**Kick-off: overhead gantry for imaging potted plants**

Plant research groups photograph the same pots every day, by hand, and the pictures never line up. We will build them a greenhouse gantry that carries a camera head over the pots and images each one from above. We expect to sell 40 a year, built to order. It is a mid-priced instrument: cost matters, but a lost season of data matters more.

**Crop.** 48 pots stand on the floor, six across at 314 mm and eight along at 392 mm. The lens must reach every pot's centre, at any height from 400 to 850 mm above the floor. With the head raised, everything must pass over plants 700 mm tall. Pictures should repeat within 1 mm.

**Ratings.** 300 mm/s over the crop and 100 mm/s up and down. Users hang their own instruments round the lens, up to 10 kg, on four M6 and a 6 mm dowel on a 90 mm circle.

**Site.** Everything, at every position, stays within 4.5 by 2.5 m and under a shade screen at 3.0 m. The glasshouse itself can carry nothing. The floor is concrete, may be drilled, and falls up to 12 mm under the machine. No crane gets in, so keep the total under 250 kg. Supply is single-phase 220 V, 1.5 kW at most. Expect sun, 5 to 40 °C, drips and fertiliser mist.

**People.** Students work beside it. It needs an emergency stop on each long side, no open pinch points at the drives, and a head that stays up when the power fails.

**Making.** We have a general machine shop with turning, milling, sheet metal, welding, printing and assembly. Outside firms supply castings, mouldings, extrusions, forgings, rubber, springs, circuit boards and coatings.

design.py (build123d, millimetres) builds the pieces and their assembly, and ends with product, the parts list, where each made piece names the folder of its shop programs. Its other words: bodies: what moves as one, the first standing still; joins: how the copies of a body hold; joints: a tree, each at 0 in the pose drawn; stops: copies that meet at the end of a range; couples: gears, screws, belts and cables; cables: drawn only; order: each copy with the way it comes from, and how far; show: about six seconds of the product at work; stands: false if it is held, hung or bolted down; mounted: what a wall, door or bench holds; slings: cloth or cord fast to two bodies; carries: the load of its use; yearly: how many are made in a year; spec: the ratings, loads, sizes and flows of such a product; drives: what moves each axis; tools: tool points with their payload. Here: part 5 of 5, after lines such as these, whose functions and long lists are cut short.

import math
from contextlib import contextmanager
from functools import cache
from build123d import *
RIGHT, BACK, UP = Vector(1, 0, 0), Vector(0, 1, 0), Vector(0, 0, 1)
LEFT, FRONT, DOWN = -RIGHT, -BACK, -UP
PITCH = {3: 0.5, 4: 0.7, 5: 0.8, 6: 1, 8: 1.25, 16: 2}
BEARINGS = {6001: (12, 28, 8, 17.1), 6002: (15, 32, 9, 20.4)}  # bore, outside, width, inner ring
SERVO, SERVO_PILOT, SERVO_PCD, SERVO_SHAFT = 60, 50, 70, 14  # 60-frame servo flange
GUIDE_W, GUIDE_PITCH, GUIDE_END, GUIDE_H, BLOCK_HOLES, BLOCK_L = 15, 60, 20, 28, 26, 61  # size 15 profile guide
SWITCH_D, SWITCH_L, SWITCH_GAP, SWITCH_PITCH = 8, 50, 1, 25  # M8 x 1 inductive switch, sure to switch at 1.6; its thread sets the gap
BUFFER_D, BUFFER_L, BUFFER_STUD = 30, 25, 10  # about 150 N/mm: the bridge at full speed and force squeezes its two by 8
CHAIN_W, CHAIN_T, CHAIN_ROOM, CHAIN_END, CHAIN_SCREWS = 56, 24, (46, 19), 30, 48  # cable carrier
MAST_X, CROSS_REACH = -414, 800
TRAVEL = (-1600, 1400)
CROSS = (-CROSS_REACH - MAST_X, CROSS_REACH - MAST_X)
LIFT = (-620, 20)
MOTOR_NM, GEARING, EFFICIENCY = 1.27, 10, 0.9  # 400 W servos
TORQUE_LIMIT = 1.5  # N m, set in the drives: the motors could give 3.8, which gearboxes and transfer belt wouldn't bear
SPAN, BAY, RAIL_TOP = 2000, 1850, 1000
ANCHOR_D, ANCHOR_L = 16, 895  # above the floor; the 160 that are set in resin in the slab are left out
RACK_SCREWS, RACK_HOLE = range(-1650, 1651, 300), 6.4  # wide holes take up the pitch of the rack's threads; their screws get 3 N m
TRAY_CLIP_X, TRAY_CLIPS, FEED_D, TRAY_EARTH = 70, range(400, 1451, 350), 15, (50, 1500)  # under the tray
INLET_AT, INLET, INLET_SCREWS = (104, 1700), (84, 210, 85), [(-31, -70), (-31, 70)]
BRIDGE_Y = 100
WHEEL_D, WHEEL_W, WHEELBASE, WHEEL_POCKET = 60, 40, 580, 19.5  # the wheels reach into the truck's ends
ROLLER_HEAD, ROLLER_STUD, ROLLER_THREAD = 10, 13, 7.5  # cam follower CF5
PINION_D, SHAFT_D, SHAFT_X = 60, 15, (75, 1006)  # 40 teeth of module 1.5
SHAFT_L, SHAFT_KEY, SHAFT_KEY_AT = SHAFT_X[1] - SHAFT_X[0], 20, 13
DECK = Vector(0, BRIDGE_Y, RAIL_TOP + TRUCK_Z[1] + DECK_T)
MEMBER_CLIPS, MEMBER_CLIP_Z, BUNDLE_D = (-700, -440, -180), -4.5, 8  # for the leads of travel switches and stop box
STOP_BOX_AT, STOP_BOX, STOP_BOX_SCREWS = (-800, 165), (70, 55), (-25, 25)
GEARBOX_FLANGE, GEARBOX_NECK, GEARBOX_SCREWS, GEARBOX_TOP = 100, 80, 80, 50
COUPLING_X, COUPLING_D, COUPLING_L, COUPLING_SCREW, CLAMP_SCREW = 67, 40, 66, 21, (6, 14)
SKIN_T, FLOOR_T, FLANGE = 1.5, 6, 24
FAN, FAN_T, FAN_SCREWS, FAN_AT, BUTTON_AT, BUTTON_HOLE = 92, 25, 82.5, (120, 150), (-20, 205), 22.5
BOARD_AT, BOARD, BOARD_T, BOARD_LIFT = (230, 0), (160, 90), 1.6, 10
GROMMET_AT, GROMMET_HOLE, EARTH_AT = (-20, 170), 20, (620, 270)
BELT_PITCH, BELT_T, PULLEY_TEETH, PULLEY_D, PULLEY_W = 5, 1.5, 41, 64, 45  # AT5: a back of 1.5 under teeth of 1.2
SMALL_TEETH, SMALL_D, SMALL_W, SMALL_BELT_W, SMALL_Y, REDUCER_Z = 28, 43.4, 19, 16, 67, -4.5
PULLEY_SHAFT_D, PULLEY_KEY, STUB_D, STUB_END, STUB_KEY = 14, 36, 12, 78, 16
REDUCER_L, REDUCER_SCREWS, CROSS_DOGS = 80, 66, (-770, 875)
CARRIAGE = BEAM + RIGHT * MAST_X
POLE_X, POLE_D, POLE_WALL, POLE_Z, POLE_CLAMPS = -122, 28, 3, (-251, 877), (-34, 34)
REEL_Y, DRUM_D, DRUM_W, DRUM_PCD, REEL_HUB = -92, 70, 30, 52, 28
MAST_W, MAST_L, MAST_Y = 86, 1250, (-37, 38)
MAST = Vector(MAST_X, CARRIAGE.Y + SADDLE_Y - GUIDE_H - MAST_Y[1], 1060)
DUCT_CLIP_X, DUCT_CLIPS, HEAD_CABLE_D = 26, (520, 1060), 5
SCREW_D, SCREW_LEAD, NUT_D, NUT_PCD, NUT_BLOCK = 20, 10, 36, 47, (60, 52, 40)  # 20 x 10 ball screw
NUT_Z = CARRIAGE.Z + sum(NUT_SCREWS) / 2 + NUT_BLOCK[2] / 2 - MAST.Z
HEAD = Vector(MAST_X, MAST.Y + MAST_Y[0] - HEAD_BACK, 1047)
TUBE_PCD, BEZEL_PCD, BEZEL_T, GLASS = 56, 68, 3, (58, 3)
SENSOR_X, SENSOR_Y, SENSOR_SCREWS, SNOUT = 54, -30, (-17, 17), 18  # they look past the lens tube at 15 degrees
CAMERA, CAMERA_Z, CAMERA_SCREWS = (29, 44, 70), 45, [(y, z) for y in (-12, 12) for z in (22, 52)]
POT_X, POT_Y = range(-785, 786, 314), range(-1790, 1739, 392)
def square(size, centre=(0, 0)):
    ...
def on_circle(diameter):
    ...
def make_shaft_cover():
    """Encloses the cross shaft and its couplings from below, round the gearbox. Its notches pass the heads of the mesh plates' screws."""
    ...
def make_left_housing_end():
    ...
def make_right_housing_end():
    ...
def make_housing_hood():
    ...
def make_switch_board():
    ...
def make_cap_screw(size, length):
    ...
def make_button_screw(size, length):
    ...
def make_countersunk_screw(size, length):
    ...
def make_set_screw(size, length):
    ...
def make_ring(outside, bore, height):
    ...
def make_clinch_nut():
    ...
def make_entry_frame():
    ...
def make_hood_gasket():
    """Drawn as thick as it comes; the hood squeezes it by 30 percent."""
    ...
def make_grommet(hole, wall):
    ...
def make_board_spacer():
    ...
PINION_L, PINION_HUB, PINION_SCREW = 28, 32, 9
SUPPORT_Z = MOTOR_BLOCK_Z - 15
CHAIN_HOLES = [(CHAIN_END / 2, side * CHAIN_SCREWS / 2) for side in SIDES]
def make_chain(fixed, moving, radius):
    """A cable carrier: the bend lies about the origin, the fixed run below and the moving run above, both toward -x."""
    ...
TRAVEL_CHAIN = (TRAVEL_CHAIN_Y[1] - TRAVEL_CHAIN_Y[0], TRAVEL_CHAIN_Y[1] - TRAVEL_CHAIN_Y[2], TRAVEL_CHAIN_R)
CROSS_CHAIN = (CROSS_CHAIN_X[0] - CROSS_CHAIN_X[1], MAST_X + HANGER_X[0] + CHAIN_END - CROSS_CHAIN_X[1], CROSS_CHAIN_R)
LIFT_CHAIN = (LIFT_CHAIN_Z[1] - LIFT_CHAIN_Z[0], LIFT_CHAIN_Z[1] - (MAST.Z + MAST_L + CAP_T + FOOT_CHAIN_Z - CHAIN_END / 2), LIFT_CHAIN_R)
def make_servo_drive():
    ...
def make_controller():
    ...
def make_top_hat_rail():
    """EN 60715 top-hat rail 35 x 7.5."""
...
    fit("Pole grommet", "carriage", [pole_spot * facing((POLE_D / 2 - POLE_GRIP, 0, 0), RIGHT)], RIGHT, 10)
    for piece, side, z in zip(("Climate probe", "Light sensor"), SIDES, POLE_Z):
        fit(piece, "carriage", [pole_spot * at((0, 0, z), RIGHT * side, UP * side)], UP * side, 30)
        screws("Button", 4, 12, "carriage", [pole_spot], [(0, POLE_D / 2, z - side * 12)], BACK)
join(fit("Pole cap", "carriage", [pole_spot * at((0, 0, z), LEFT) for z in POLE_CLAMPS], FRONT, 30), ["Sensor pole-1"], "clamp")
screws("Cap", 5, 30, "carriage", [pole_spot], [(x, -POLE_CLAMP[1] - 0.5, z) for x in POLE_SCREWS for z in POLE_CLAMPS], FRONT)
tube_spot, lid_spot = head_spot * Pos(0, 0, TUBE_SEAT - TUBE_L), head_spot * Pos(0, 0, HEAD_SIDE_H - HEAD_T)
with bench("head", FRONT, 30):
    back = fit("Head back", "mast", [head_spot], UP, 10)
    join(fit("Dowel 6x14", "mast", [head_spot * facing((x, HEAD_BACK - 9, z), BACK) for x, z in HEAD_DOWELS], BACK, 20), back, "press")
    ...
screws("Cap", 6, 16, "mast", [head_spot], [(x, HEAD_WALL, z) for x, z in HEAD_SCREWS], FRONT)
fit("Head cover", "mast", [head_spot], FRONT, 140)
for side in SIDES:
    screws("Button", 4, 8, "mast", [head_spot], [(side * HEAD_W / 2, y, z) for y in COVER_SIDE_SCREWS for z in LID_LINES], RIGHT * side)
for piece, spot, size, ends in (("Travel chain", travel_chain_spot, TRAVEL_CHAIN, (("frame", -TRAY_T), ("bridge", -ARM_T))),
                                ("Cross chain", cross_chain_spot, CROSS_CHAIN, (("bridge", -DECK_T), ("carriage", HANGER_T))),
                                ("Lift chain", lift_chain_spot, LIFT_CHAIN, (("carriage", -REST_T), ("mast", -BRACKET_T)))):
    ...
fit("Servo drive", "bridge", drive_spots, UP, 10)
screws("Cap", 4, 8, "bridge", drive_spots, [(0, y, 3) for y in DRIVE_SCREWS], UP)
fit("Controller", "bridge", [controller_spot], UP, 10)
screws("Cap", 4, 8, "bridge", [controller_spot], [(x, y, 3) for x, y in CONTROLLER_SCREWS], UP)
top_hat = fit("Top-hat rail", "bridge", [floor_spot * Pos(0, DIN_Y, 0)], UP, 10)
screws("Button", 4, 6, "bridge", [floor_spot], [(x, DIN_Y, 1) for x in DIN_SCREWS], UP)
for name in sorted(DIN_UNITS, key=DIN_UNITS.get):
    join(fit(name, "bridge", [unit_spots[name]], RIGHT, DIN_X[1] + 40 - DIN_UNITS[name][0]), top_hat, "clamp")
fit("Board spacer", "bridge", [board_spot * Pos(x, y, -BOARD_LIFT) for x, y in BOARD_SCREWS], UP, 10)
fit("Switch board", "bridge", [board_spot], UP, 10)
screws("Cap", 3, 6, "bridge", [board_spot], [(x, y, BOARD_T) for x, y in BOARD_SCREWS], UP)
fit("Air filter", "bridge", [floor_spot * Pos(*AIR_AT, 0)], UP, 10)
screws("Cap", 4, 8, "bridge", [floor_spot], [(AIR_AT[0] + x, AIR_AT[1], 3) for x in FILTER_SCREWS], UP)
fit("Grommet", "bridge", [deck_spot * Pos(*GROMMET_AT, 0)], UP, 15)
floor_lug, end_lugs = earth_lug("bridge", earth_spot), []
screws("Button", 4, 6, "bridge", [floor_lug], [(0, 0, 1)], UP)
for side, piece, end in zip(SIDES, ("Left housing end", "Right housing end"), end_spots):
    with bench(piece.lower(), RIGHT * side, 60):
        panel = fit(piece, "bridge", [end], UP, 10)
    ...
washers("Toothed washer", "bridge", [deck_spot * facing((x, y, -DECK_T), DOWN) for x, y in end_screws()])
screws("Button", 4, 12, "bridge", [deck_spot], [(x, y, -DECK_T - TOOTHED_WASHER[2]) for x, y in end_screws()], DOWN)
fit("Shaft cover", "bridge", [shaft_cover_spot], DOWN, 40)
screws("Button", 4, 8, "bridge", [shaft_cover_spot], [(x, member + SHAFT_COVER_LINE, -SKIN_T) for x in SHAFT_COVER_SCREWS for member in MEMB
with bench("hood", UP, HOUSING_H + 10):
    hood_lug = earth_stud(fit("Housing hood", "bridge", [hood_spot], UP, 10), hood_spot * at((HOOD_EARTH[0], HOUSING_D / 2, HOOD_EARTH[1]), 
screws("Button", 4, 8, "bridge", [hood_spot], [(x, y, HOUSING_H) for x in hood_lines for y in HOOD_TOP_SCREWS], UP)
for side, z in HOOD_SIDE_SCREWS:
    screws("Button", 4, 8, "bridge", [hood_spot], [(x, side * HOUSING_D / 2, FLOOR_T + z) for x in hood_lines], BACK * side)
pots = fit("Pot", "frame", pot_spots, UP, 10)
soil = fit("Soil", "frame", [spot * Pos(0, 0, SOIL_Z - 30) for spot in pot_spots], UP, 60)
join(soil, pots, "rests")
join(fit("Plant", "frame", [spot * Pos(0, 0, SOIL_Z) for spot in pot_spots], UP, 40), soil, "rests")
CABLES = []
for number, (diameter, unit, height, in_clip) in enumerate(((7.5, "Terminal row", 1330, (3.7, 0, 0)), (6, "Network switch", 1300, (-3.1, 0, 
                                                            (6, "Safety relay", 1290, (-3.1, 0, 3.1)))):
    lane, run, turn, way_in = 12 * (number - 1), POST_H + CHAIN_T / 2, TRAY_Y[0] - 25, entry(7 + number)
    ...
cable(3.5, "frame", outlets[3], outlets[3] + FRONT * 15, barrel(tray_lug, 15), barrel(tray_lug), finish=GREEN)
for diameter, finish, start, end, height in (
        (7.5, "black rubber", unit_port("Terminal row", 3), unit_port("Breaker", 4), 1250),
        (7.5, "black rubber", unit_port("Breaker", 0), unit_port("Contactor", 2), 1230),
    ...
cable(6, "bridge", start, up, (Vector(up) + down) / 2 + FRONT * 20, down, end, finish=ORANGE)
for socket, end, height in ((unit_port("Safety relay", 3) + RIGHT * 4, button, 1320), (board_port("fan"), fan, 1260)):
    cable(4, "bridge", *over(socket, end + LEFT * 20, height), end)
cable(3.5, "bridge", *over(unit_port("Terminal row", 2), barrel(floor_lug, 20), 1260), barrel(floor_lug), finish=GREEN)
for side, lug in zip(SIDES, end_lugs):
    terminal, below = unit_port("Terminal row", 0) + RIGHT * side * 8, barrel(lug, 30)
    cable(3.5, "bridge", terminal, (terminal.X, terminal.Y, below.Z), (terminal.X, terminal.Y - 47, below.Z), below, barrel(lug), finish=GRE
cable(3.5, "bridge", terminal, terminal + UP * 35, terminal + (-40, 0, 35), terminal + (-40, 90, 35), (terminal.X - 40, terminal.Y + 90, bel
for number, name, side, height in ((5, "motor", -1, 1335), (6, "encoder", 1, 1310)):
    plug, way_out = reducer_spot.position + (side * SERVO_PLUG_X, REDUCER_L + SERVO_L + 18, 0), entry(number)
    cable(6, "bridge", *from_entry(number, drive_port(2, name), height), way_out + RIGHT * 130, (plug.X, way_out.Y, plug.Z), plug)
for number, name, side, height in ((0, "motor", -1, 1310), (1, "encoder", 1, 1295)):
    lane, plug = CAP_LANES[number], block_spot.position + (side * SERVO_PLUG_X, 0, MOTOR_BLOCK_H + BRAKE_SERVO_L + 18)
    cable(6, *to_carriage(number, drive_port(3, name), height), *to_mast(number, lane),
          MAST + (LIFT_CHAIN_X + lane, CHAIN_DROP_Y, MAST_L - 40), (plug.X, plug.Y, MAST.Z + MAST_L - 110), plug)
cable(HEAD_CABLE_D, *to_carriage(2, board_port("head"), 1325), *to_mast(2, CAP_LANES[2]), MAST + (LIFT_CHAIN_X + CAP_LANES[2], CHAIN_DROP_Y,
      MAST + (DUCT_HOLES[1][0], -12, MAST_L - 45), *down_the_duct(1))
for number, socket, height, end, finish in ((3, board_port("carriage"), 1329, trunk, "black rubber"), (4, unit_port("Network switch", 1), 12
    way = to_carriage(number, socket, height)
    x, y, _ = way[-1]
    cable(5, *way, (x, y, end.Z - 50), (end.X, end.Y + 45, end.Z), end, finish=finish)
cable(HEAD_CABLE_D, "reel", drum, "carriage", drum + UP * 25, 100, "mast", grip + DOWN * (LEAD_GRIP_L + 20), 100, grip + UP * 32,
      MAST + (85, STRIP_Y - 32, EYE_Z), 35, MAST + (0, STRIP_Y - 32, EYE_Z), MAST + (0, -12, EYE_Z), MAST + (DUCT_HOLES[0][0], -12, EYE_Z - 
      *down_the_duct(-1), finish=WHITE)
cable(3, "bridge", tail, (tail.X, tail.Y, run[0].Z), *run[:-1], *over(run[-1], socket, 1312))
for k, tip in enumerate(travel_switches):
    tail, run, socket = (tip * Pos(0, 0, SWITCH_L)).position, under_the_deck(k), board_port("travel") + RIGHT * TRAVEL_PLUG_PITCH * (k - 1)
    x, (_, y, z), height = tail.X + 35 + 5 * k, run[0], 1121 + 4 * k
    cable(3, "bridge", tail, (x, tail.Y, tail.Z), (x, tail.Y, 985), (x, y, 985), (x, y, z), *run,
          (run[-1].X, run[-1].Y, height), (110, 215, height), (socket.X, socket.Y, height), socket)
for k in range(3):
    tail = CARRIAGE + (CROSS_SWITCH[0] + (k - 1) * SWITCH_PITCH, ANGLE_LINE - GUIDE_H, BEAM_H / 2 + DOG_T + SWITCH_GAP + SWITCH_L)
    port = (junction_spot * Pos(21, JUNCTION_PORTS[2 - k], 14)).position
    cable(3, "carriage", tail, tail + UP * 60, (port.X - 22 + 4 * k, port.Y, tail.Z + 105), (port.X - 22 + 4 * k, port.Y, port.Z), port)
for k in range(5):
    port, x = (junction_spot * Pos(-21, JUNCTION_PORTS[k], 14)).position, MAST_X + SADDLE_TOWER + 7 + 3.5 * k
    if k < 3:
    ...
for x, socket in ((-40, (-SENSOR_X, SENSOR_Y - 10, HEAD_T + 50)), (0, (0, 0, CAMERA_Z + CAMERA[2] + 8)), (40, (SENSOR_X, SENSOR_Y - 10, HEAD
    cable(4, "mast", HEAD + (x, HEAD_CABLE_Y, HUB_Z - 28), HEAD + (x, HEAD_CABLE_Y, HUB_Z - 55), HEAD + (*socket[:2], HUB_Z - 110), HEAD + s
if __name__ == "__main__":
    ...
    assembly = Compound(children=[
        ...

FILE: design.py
        *[spot * make_chain(*CROSS_CHAIN) for spot in PLACES["Cross chain"]],  # Cross chain
        *[spot * make_chain(*LIFT_CHAIN) for spot in PLACES["Lift chain"]],  # Lift chain
        *[spot * make_servo_drive() for spot in PLACES["Servo drive"]],  # Servo drive
        *[spot * make_controller() for spot in PLACES["Controller"]],  # Controller
        *[spot * make_top_hat_rail() for spot in PLACES["Top-hat rail"]],  # Top-hat rail
        *[spot * make_rail_unit("Network switch") for spot in PLACES["Network switch"]],  # Network switch
        *[spot * make_rail_unit("Power supply") for spot in PLACES["Power supply"]],  # Power supply
        *[spot * make_rail_unit("Terminal row") for spot in PLACES["Terminal row"]],  # Terminal row
        *[spot * make_rail_unit("Safety relay") for spot in PLACES["Safety relay"]],  # Safety relay
        *[spot * make_rail_unit("Contactor") for spot in PLACES["Contactor"]],  # Contactor
        *[spot * make_rail_unit("Breaker") for spot in PLACES["Breaker"]],  # Breaker
        *[spot * make_board_spacer() for spot in PLACES["Board spacer"]],  # Board spacer
        *[spot * make_switch_board() for spot in PLACES["Switch board"]],  # Switch board
        *[spot * make_air_filter() for spot in PLACES["Air filter"]],  # Air filter
        *[spot * make_grommet(GROMMET_HOLE, FLOOR_T) for spot in PLACES["Grommet"]],  # Grommet
        *[spot * make_left_housing_end() for spot in PLACES["Left housing end"]],  # Left housing end
        *[spot * make_clinch_nut() for spot in PLACES["Clinch nut"]],  # Clinch nut
        *[spot * make_right_housing_end() for spot in PLACES["Right housing end"]],  # Right housing end
        *[spot * make_entry_frame() for spot in PLACES["Entry frame"]],  # Entry frame
        *[spot * make_spray_cowl() for spot in PLACES["Spray cowl"]],  # Spray cowl
        *[spot * make_hood_gasket() for spot in PLACES["Hood gasket"]],  # Hood gasket
        *[spot * make_stop_button() for spot in PLACES["Stop button"]],  # Stop button
        *[spot * make_ring(29, 22, 6) for spot in PLACES["Button nut"]],  # Button nut
        *[spot * make_fan() for spot in PLACES["Fan"]],  # Fan
        *[spot * make_shaft_cover() for spot in PLACES["Shaft cover"]],  # Shaft cover
        *[spot * make_housing_hood() for spot in PLACES["Housing hood"]],  # Housing hood
        *[spot * make_pot() for spot in PLACES["Pot"]],  # Pot
        *[spot * make_soil() for spot in PLACES["Soil"]],  # Soil
        *[spot * make_plant() for spot in PLACES["Plant"]],  # Plant
        *[spot * make_button_screw(3, 16) for spot in PLACES["Button screw M3x16"]],  # Button screw M3x16
        *[spot * make_button_screw(4, 6) for spot in PLACES["Button screw M4x6"]],  # Button screw M4x6
        *[spot * make_button_screw(4, 8) for spot in PLACES["Button screw M4x8"]],  # Button screw M4x8
        *[spot * make_button_screw(4, 12) for spot in PLACES["Button screw M4x12"]],  # Button screw M4x12
        *[spot * make_button_screw(4, 16) for spot in PLACES["Button screw M4x16"]],  # Button screw M4x16
        *[spot * make_button_screw(4, 25) for spot in PLACES["Button screw M4x25"]],  # Button screw M4x25
        *[spot * make_button_screw(5, 10) for spot in PLACES["Button screw M5x10"]],  # Button screw M5x10
        *[spot * make_button_screw(5, 12) for spot in PLACES["Button screw M5x12"]],  # Button screw M5x12
        *[spot * make_button_screw(5, 30) for spot in PLACES["Button screw M5x30"]],  # Button screw M5x30
        *[spot * make_button_screw(6, 10) for spot in PLACES["Button screw M6x10"]],  # Button screw M6x10
        *[spot * make_button_screw(6, 16) for spot in PLACES["Button screw M6x16"]],  # Button screw M6x16
        *[spot * make_cap_screw(3, 6) for spot in PLACES["Cap screw M3x6"]],  # Cap screw M3x6
        *[spot * make_cap_screw(3, 8) for spot in PLACES["Cap screw M3x8"]],  # Cap screw M3x8
        *[spot * make_cap_screw(3, 14) for spot in PLACES["Cap screw M3x14"]],  # Cap screw M3x14
        *[spot * make_cap_screw(4, 8) for spot in PLACES["Cap screw M4x8"]],  # Cap screw M4x8
        *[spot * make_cap_screw(4, 10) for spot in PLACES["Cap screw M4x10"]],  # Cap screw M4x10
        *[spot * make_cap_screw(4, 12) for spot in PLACES["Cap screw M4x12"]],  # Cap screw M4x12
        *[spot * make_cap_screw(4, 14) for spot in PLACES["Cap screw M4x14"]],  # Cap screw M4x14
        *[spot * make_cap_screw(4, 16) for spot in PLACES["Cap screw M4x16"]],  # Cap screw M4x16
        *[spot * make_cap_screw(4, 20) for spot in PLACES["Cap screw M4x20"]],  # Cap screw M4x20
        *[spot * make_cap_screw(5, 10) for spot in PLACES["Cap screw M5x10"]],  # Cap screw M5x10
        *[spot * make_cap_screw(5, 12) for spot in PLACES["Cap screw M5x12"]],  # Cap screw M5x12
        *[spot * make_cap_screw(5, 14) for spot in PLACES["Cap screw M5x14"]],  # Cap screw M5x14
        *[spot * make_cap_screw(5, 16) for spot in PLACES["Cap screw M5x16"]],  # Cap screw M5x16
        *[spot * make_cap_screw(5, 18) for spot in PLACES["Cap screw M5x18"]],  # Cap screw M5x18
        *[spot * make_cap_screw(5, 20) for spot in PLACES["Cap screw M5x20"]],  # Cap screw M5x20
        *[spot * make_cap_screw(5, 25) for spot in PLACES["Cap screw M5x25"]],  # Cap screw M5x25
        *[spot * make_cap_screw(5, 30) for spot in PLACES["Cap screw M5x30"]],  # Cap screw M5x30
        *[spot * make_cap_screw(5, 35) for spot in PLACES["Cap screw M5x35"]],  # Cap screw M5x35
        *[spot * make_cap_screw(5, 40) for spot in PLACES["Cap screw M5x40"]],  # Cap screw M5x40
        *[spot * make_cap_screw(5, 50) for spot in PLACES["Cap screw M5x50"]],  # Cap screw M5x50
        *[spot * make_cap_screw(6, 12) for spot in PLACES["Cap screw M6x12"]],  # Cap screw M6x12
        *[spot * make_cap_screw(6, 14) for spot in PLACES["Cap screw M6x14"]],  # Cap screw M6x14
        *[spot * make_cap_screw(6, 16) for spot in PLACES["Cap screw M6x16"]],  # Cap screw M6x16
        *[spot * make_cap_screw(6, 20) for spot in PLACES["Cap screw M6x20"]],  # Cap screw M6x20
        *[spot * make_cap_screw(6, 30) for spot in PLACES["Cap screw M6x30"]],  # Cap screw M6x30
        *[spot * make_cap_screw(6, 45) for spot in PLACES["Cap screw M6x45"]],  # Cap screw M6x45
        *[spot * make_cap_screw(6, 50) for spot in PLACES["Cap screw M6x50"]],  # Cap screw M6x50
        *[spot * make_cap_screw(8, 60) for spot in PLACES["Cap screw M8x60"]],  # Cap screw M8x60
        *[spot * make_countersunk_screw(3, 8) for spot in PLACES["Countersunk screw M3x8"]],  # Countersunk screw M3x8
        *[spot * make_countersunk_screw(6, 20) for spot in PLACES["Countersunk screw M6x20"]],  # Countersunk screw M6x20
        *[spot * make_countersunk_screw(6, 25) for spot in PLACES["Countersunk screw M6x25"]],  # Countersunk screw M6x25
        *[spot * make_set_screw(3, 6) for spot in PLACES["Set screw M3x6"]],  # Set screw M3x6
        *[spot * make_set_screw(4, 4) for spot in PLACES["Set screw M4x4"]],  # Set screw M4x4
        *[spot * make_set_screw(5, 6) for spot in PLACES["Set screw M5x6"]],  # Set screw M5x6
        *[spot * make_set_screw(5, 10) for spot in PLACES["Set screw M5x10"]],  # Set screw M5x10
        *[spot * make_set_screw(5, 12) for spot in PLACES["Set screw M5x12"]],  # Set screw M5x12
        *[spot * make_set_screw(6, 25) for spot in PLACES["Set screw M6x25"]],  # Set screw M6x25
    ])

SILVER, BLACK, BROWN, DARK = (f"{colour} anodised" for colour in ("#a4a5a8", "#2b2b2b", "#5e5151", "#453c3c"))
STEEL, GREY = "stainless steel", "#8f94a2 paint"
EXTRUDED, PLATE, SHEET, STAINLESS = "aluminium 6063-T6", "aluminium 6061-T6", "aluminium 5052-H32", "stainless steel 303"
MADE = {
    (EXTRUDED, "#a4a5a8 aluminium"): ("Rail",),  # it comes anodised from the extruder, so the shop gives it no coat
    (EXTRUDED, SILVER): ("Post", "Truck", "Cross member", "Switch angle"),
    (EXTRUDED, BROWN): ("Beam",),
    (EXTRUDED, DARK): ("Mast",),
    (PLATE, SILVER): ("Post cap", "Rail cap", "Stop", "Truck end", "Tie plate", "Mesh plate", "Striker", "Chain arm", "Housing floor", "Motor block", "Nut block"),
    (PLATE, BROWN): ("Left beam end", "Right beam end", "Mast cap"),
    (PLATE, DARK): ("Beam foot", "Saddle"),
    (PLATE, BLACK): ("Pulley cheek", "Slider", "Top plate", "Belt pad", "Belt jaw", "Chain rest", "Sensor pole", "Pole seat", "Pole cap", "Reel bracket",
                     "Reel disc", "Mast foot", "Head back", "Head floor", "Head top", "Lens tube", "Bezel", "Drive cheek", "Belt case", "Anvil", "Mast stop"),
    (SHEET, SILVER): ("Deck", "Chain tray", "Shaft cover"),
    (SHEET, GREY): ("Housing hood", "Left housing end", "Right housing end"),
    (SHEET, BROWN): ("Beam cover", "Face strip"),
    (SHEET, BLACK): ("Chain hanger", "Chain foot", "Head cover", "Camera bracket"),
    (STAINLESS, STEEL): ("Post plug", "Wheel axle", "Wheel spacer", "Bearing spacer", "Cross shaft", "Pulley shaft", "Drive shaft"),
    ("steel DC01", "zinc steel"): ("Switch dog",),
    ("acetal (POM)", "white plastic"): ("Wheel",),
    ("acetal (POM)", "black plastic"): ("Glide bush",),
    (PLATE, "#c8b41e anodised"): ("Cable eye",),
    (SHEET, "#c8b41e anodised"): ("Cable arm",),
    ("stainless steel 304", STEEL): ("Floor sole", "Cheek shim", "Nut shim"),
    ("ASA", "#2b2b2b plastic"): ("Nip guard",),
    ("ASA", "#6b5c5c plastic"): ("Cable hood",),
    ("FR4", "green plastic"): ("Switch board",),
}


def threads(size, mouths, face, depth, male=False, pitch=None):
    return [{"male": male, "d": size, "pitch": pitch or PITCH[size], "from": list(mouth), "to": list(Vector(mouth) - face * depth)} for mouth in mouths]


def bought(name, grams=None, finish=STEEL, material="steel", tapped=(), **more):
    return {"bought": name, "finish": finish, "material": material, **({"grams": grams} if grams else {}), **({"threads": list(tapped)} if tapped else {}), **more}


def motor_threads(top):
    return threads(5, [(x, y, top) for x, y in on_circle(SERVO_PCD)], UP, 12)


def carrier(size):  # its links are drawn as one piece
    length = size[0] + size[1] + math.pi * size[2] - 2 * CHAIN_END
    return bought(f"cable carrier chain 24 x 56, R{size[2]}, {length:.0f} long, self-supporting to 1600", round(0.55 * length), "#303030 plastic", "PA6")


SERVO_NAME = "servo motor 220 V 400 W, 1.27 N m, IP65, with multi-turn absolute encoder"
BRAKE_SERVO_NAME = SERVO_NAME + " and 24 V spring-applied brake of 1.3 N m"
GEARBOX_NAME, REDUCER_NAME = "right-angle gearbox 10:1, frame 60, 15 N m, with two output shafts 15", "planetary reducer 10:1, frame 60, 15 N m, shaft 14"
RACK_NAME = "rack set, module 1.5, stainless: rack 15 x 15 and pinion of 40 teeth"
SCREW_NAME, SUPPORT_NAME = "ball screw 20 x 10 with flanged nut and machined ends", "screw support unit FK15 with paired angular contact bearings"
GUIDE_NAME, ROLLER_NAME, FLANGE_NAME = "profile guide size 15, plated rail and sealed blocks", "cam follower CF5, 13 x 9, sealed", "flange bearing unit KFL002, bore 15, sealed"
REEL_NAME = "cable reel core: spring motor with network slip ring, drum 70"
BLACK_PLASTIC, GREY_PLASTIC, ALLOY = "black plastic", "light grey plastic", "aluminium"
BOUGHT = {
    "Servo stator": bought(SERVO_NAME, 1000, BLACK, ALLOY), "Servo rotor": bought(SERVO_NAME, 350),
    "Brake servo stator": bought(BRAKE_SERVO_NAME, 1400, BLACK, ALLOY), "Brake servo rotor": bought(BRAKE_SERVO_NAME, 380),
    "Gearbox case": bought(GEARBOX_NAME, 1500, ALLOY, ALLOY, motor_threads(DECK.Z - shaft_axis.Z + GEARBOX_TOP)
                           + threads(6, [(x, y, DECK.Z - shaft_axis.Z) for x, y in square(GEARBOX_SCREWS)], UP, 12)),
    "Gearbox input": bought(GEARBOX_NAME, 170), "Gearbox output": bought(GEARBOX_NAME, 260),
    "Reducer case": bought(REDUCER_NAME, 800, ALLOY, ALLOY, motor_threads(REDUCER_L)), "Reducer input": bought(REDUCER_NAME, 110), "Reducer output": bought(REDUCER_NAME, 240),
    "Shaft coupling": bought("jaw coupling 40 x 66, 17 N m, bores 15: one keyed hub and one slit clamp hub", 170, ALLOY, ALLOY,
                             threads(5, [(0, COUPLING_D / 2, -COUPLING_SCREW)], BACK, 10.2) + threads(6, [(-1, CLAMP_SCREW[1], COUPLING_SCREW)], RIGHT, 12)),
    "Lift coupling": bought("jaw coupling 30 x 35, keyed bores 12 and 14, 7 N m", 50, ALLOY, ALLOY, threads(5, [(0, 15, z) for z in (-9.5, 9.5)], BACK, 6.7)),
    "Rack": bought(RACK_NAME, 5900, STEEL, "stainless steel 304", threads(5, [(0, y, 0) for y in RACK_SCREWS], DOWN, 10)),
    "Pinion": bought(RACK_NAME, 320, STEEL, "stainless steel 304", threads(5, [(0, PINION_HUB / 2, PINION_SCREW)], BACK, 6.2)),
    "Flange bearing housing": bought(FLANGE_NAME, 60, "zinc", "zinc"), "Flange bearing ring": bought(FLANGE_NAME, 40, tapped=threads(4, [(0, 12, 17)], BACK, 4.5)),
    "Roller stud": bought(ROLLER_NAME, 6, tapped=threads(5, [(0, 0, ROLLER_STUD)], UP, ROLLER_THREAD, True)), "Guide roller": bought(ROLLER_NAME, 5),
    "Anchor rod": bought("resin anchor rod M16, stainless A4-70", tapped=threads(ANCHOR_D, [(0, 0, ANCHOR_L)], UP, ANCHOR_L, True)),
    "Cross guide": bought(GUIDE_NAME, 2750), "Lift guide": bought(GUIDE_NAME, 1360),
    "Guide block": bought(GUIDE_NAME, 180, tapped=threads(4, [(x, y, GUIDE_H) for x, y in square(BLOCK_HOLES)], UP, 7)),
    "Belt pulley": bought("timing pulley AT5, 41 teeth, keyed bore 14", None, BLACK, ALLOY, threads(5, [(0, PULLEY_D / 2 - 1.2, 0)], BACK, 21.5)),
    "Transfer pulley": bought("timing pulley AT5, 28 teeth, plated steel, keyed bore 12", None, "zinc steel", tapped=threads(5, [(0, SMALL_D / 2 - 1.2, 0)], BACK, 12.7)),
    "Reducer pulley": bought("timing pulley AT5, 28 teeth, no flanges, keyed bore 14", None, BLACK, ALLOY, threads(5, [(0, SMALL_D / 2 - 1.2, 0)], BACK, 11.2)),
    "Cross belt": bought("toothed belt AT5 x 40, 3760 long, steel-corded", 520, "black rubber", "TPU"),  # its ends lie in the two jaws; drawn closed
    "Transfer belt": bought("toothed belt AT5 x 16, 340 long, steel-corded", 17, "black rubber", "TPU"),
    "Ball screw": bought(SCREW_NAME, 2000, tapped=threads(15, [(0, 0, SUPPORT_Z + 43)], UP, 11, True, 1)), "Ball nut": bought(SCREW_NAME, 380),
    "Screw support housing": bought(SUPPORT_NAME, 290, "blackened steel"), "Screw support rings": bought(SUPPORT_NAME, 100, tapped=threads(15, [(0, 0, 43)], UP, 10, False, 1)),
    "Travel chain": carrier(TRAVEL_CHAIN), "Cross chain": carrier(CROSS_CHAIN), "Lift chain": carrier(LIFT_CHAIN),
    "Chain end": bought("end clip for cable carrier 24 x 56, with strain-relief comb", None, "#303030 plastic", "PA6", threads(4, [(x, y, CHAIN_T / 2) for x, y in CHAIN_HOLES], UP, CHAIN_T)),
    "Reel axle": bought(REEL_NAME, 180, tapped=threads(20, [(0, 0, 0)], UP, 20, True, 1.5)),
    "Reel drum": bought(REEL_NAME, 260, BLACK_PLASTIC, ALLOY, threads(4, [(x, y, 0) for x, y in on_circle(DRUM_PCD)], DOWN, DRUM_W)),
    "Reel nut": {"bought": "ISO4035 M20x1.5"}, "Switch nut": {"bought": "ISO4035 M8x1"}, "Gland nut": {"bought": "ISO4035 M12x1.5"}, "Roller nut": {"bought": "ISO4032 M5"},
    "Switch": bought("inductive switch M8 x 50, range 2 mm, 10 to 30 V, PNP, normally closed, IP67", 25, tapped=threads(8, [(0, 0, 0)], DOWN, SWITCH_L, True, 1)),
    "Buffer": bought("rubber buffer 30 x 25 with stud M8", 35, "black rubber", "rubber", threads(8, [(0, 0, 0)], UP, BUFFER_STUD, True)),
    **{f"Bearing {number} {ring} ring": {"bought": f"BEARING {number}"} for number in BEARINGS for ring in ("inner", "outer")},
    **{f"Dowel 6x{length}": {"bought": f"ISO2338 6x{length}"} for length in (14, 20)},
    **{f"Key {length}": bought(f"parallel key DIN 6885 A 5 x 5 x {length}") for length in (SHAFT_KEY, PULLEY_KEY)},
    "Screw key": bought("parallel key DIN 6885 A 4 x 4 x 14"), "Drive key": bought("parallel key DIN 6885 A 4 x 4 x 16"), "Thick washer": bought("thick washer DIN 7349 M6"),
    "Washer": {"bought": "ISO7089 M6", "finish": STEEL}, "Keeper washer": bought("large washer ISO 7093 M6"), "Toothed washer": bought("toothed washer DIN 6798 M4"),
    "Earth stud": {"bought": "STUD M4x8"}, "Earth nut": {"bought": "ISO4032 M4"},
    **{f"Clip {bore}": bought(f"cable P-clip {bore}, for M4", None, BLACK_PLASTIC, "PA6") for bore in (HEAD_CABLE_D, BUNDLE_D, FEED_D)},
    "Clinch nut": {"bought": "CLINCH M4"}, "Insert": {"bought": "INSERT M4x6"}, "Gland": {"bought": "GLAND M16"}, "Window seal": {"bought": "ORING 50x2"},
    **{name: bought(what, None, "black rubber", "rubber EPDM") for name, what in (
        ("Grommet", "grommet 20, bore 14, for a wall of 6"), ("Pole grommet", "grommet 12, bore 8.4, for a wall of 5"), ("Plate grommet", "grommet 12, bore 8.4, for a wall of 8"),
        ("Duct grommet", "grommet 24, bore 16.8, for a wall of 6"), ("Cap grommet", "split sealing grommet 34 x 18 with three bores, for a wall of 10"),
        ("Eye grommet", "sleeve grommet 16, bore 11.2, 27 long"))},
    "Spiral gland": bought("cable gland M12 with spiral bend guard, for cable 3 to 6.5", None, BLACK_PLASTIC, "PA6", threads(12, [(0, 0, 0)], UP, 9, True, 1.5)),
    "Entry frame": bought("split cable entry frame with five strain-relief grommets, IP65, for a cut-out 112 x 24", 90, BLACK_PLASTIC, "PA6"),
    "Spray cowl": bought("spray cowl for a fan 92, with gasket and filter mat, IP55", 120, GREY_PLASTIC, "ABS"),
    "Hood gasket": bought("self-adhesive sealing strip 20 x 2, closed-cell EPDM foam", None, "black rubber", "foam"),
    "Lens seal": bought("sealing tape 10 x 6, self-adhesive closed-cell EPDM foam, one turn", None, "black rubber", "foam"),
    "Window": bought("coated glass window 58 x 3", None, "clear", "glass"),
    "Board spacer": bought("hexagon spacer M3 x 10, male and female", None, "brass", "brass", threads(3, [(0, 0, 0)], UP, 5, True) + threads(3, [(0, 0, BOARD_LIFT)], UP, 7)),
    "Servo drive": bought("servo drive 220 V 400 W, 2.8 A rated, 9 A peak, EtherCAT, with safe torque off, dynamic brake, limit inputs and brake output", 850, "dark grey plastic", "PC"),
    "Controller": bought("fanless motion and imaging controller 24 V 25 W with digital inputs and outputs", 1500, BLACK, ALLOY),
    "Top-hat rail": bought("top-hat rail EN 60715 35 x 7.5", None, "zinc steel"),
    **{name: bought(f"{what}, with rail clip", grams, finish, "PC") for name, what, grams, finish in (
        ("Breaker", "two-pole circuit breaker 230 V 10 A", 220, "white plastic"), ("Contactor", "contactor 12 A with 24 V coil", 480, GREY_PLASTIC),
        ("Safety relay", "two-channel safety relay 24 V with four contacts and monitored reset input", 190, "yellow plastic"), ("Power supply", "power supply 220 V to 24 V 5 A", 650, ALLOY),
        ("Network switch", "network switch 24 V, five ports", 250, "dark grey plastic"), ("Terminal row", "terminal row 2.5 mm2 with earth terminals", 110, GREY_PLASTIC))},
    "Fan": bought("fan 92 x 25, 24 V 2 W", 100, BLACK_PLASTIC, "PBT-GF30", threads(4, [(x, y, 0) for x, y in square(FAN_SCREWS)], DOWN, FAN_T)),
    "Air filter": bought("air inlet filter 105 x 105 with mat", 60, GREY_PLASTIC, "ABS"),
    "Stop button": bought("emergency stop button 22, two break contacts", 60, "red plastic", "PA6", threads(22, [(0, 0, 0)], UP, 12, True, 1)),
    "Button nut": bought("ring nut M22 x 1", 3, BLACK_PLASTIC, "PA6", threads(22, [(0, 0, 0)], DOWN, 6, False, 1)),
    "Stop box": bought("enclosure for one button 22, IP65, with cable gland", 110, "yellow plastic", "PC",
                       threads(22, [(0, 0, STOP_BOX[1])], UP, 12, False, 1) + threads(4, [(x, 0, 0) for x in STOP_BOX_SCREWS], DOWN, 10)),
    "Inlet box": bought("isolator box 220 V, IP65, with residual-current breaker 16 A 30 mA, stop and reset buttons, mains inlet, network socket and cable glands",
                        1000, GREY_PLASTIC, "PC", threads(5, [(x, y, 0) for x, y in INLET_SCREWS], UP, 12)),
    "Earth lug": bought("ring cable lug M4 for the earth wire", None, "brass", "copper"),
    "Junction box": bought("sensor junction box 24 V, ten M8 sockets, IP67", 130, BLACK_PLASTIC, "PA6"),
    "Climate probe": bought("temperature and humidity probe 24 V", 60, BLACK_PLASTIC, "PC", threads(4, [(0, POLE_D / 2 - POLE_WALL - 0.1, -12)], BACK, 9.9)),
    "Light sensor": bought("PAR light sensor 24 V", 60, BLACK_PLASTIC, ALLOY, threads(4, [(0, POLE_D / 2 - POLE_WALL - 0.1, -12)], BACK, 9.9)),
    "Camera": bought("network colour camera 24 V 4 W with 16 mm lens", 420, BLACK, ALLOY, threads(3, [(CAMERA[0] / 2, y, z) for y, z in CAMERA_SCREWS], RIGHT, 6)),
    "Thermal core": bought("thermal camera core 640 x 512 with 24 degree lens, 2 W", 110, BLACK, ALLOY, threads(3, [(0, y, 0) for y in SENSOR_SCREWS], DOWN, 8)),
    "Range finder": bought("laser range finder 24 V 1 W", 90, BLACK, ALLOY, threads(3, [(0, y, 0) for y in SENSOR_SCREWS], DOWN, 8)),
    "Sensor hub": bought("sensor hub 24 V, network to three ports", 210, "dark grey plastic", ALLOY),
    "Pot": bought("flower pot 230", 180, "#b5754f plastic", "PP", prop=True),
    "Soil": bought("potting soil", 400, "#3a2c22 paint", "soil", prop=True),
    "Plant": bought("leafy plant", 60, "#3f7a2e paint", "leaf", prop=True),
}


def joint(name, kind, on, origin, axis, moves=None, **more):
    return {"name": name, "type": kind, "on": on, "moves": moves or name, "at": list(origin), "axis": list(axis), **more}

def couple(follows, drive, between, ratio=None, **more):
    return {"follows": follows, "drive": drive, "between": between, **({"ratio": ratio} if ratio else {}), **more}


def per_mm(diameter):
    """Degrees that a wheel turns for each millimetre at its rim."""
    return 360 / (math.pi * diameter)


def rated(joint_name, motor, newtons_per_nm, speed, **more):
    return {"joint": joint_name, "by": motor, "rated": round(MOTOR_NM * newtons_per_nm), "peak": round(TORQUE_LIMIT * newtons_per_nm), "speed": speed, **more}


BELT_TURN = PULLEY_TEETH * BELT_PITCH
product = {
    "name": "Greenhouse plant phenotyping gantry",
    "yearly": 40,
    "pieces": {**{name: {"folder": name.lower().replace(" ", "_"), "material": material, "finish": finish} for (material, finish), names in MADE.items() for name in names},
               **BOUGHT, **FASTENERS},
    "bodies": BODIES,
    "joins": JOINS,
    "joints": [
        joint("travel", "slide", "frame", (-SPAN / 2, BRIDGE_Y, RAIL_TOP), BACK, "bridge", range=TRAVEL),
        joint("cross", "slide", "bridge", CARRIAGE, RIGHT, "carriage", range=CROSS),
        joint("lift", "slide", "carriage", MAST + (0, MAST_Y[1], NUT_Z), UP, "mast", range=LIFT),
        joint("cross shaft", "hinge", "bridge", shaft_axis, RIGHT),
        joint("travel rotor", "hinge", "bridge", DECK, UP),
        *(joint(name, "hinge", "bridge", centre, LEFT) for name, centre in wheels.items()),
        *(joint(name, "hinge", "bridge", centre, UP) for name, centre in rollers.items()),  # they turn only when they touch the rail
        joint("idler", "hinge", "bridge", pulley_axes[0], BACK),
        joint("drive pulley", "hinge", "bridge", pulley_axes[1], BACK),
        joint("reducer shaft", "hinge", "bridge", reducer_spot.position, BACK),
        joint("cross rotor", "hinge", "bridge", reducer_spot.position, BACK),
        joint("lift rotor", "hinge", "mast", block_spot.position, UP),
        joint("reel", "hinge", "carriage", reel_spot.position, FRONT),
    ],
    "stops": [{"joint": name, "at": end, "between": list(pair)} for name, ends, pairs in (
        ("travel", TRAVEL, [("Striker-1", buffer) for buffer in travel_buffers[:2]]), ("cross", CROSS, cross_stops),
        ("lift", LIFT, zip(lift_anvils, (top_buffer, foot_buffer)))) for end, pair in zip(ends, pairs)],
    "couples": [
        couple("cross shaft", "travel", [pinions[0], racks[0]], -per_mm(PINION_D), unit=True),
        *(couple(name, "travel", [f"Wheel-{k + 1}", f"Rail-{k // 2 + 1}"], per_mm(WHEEL_D), friction=True) for k, name in enumerate(wheels)),
        couple("travel rotor", "cross shaft", ["Gearbox input-1", "Gearbox output-1"], GEARING, unit=True),
        couple("drive pulley", "cross", ["Belt jaw-2", "Belt pulley-2"], 360 / BELT_TURN, belt="Cross belt-1"),
        couple("idler", "drive pulley", ["Belt pulley-2", "Belt pulley-1"], belt="Cross belt-1"),
        couple("reducer shaft", "drive pulley", ["Transfer pulley-1", "Reducer pulley-1"], belt="Transfer belt-1"),
        couple("cross rotor", "reducer shaft", ["Reducer input-1", "Reducer output-1"], GEARING, unit=True),
        couple("lift rotor", "lift", ["Ball screw-1", "Ball nut-1"], 360 / SCREW_LEAD, unit=True),
        {"follows": "reel", "drive": "lift", "ratio": per_mm(DRUM_D + 5), "cable": True},  # its spring winds the camera's cable in
    ],
    # The cable carriers roll link by link between their two bodies
    "slings": [["Travel chain-1", "frame", "bridge"], ["Cross chain-1", "bridge", "carriage"], ["Lift chain-1", "carriage", "mast"]],
    "drives": [  # peak is the torque limit; at 1 m/s2 with the payload, the axes ask about 200, 105 and 310 N
        rated("travel", travel_motor, GEARING * EFFICIENCY * 2000 / PINION_D, 300),
        rated("cross", cross_motor, GEARING * EFFICIENCY * 0.95 * 2000 * math.pi / BELT_TURN, 300),
        rated("lift", lift_motor, EFFICIENCY * 2000 * math.pi / SCREW_LEAD, 100, brake=True),
    ],
    "tools": [{"on": "Head floor-1", "at": list(tube_spot.position + DOWN * BEZEL_T), "payload_kg": 10}],
    "carries": [{"on": ["Head floor-1"], "newtons": 100}],
    "cables": CABLES,
    "order": ORDER,
    "show": [
        {"move": {"travel": POT_Y[5] - HEAD.Y, "cross": POT_X[2] - MAST_X}, "seconds": 0.8},
        {"move": {"lift": -480}, "seconds": 0.8},
        {"move": {"lift": -200, "travel": POT_Y[1] - HEAD.Y, "cross": POT_X[5] - MAST_X}, "seconds": 1.5},
        {"move": {"lift": -480}, "seconds": 0.5},
        {"move": {"lift": -200, "cross": POT_X[1] - MAST_X}, "seconds": 1.1},
        {"move": {"lift": -480}, "seconds": 0.5},
        {"move": {"lift": 0, "travel": 0, "cross": 0}, "seconds": 1.2},
    ],
    "stands": False,
    "mounted": soles + pots,  # the soles are grouted to the floor round their anchor rods; the pots stand on it
    "spec": {"grams": 215000, "volts": 220, "watts": 1500},
}
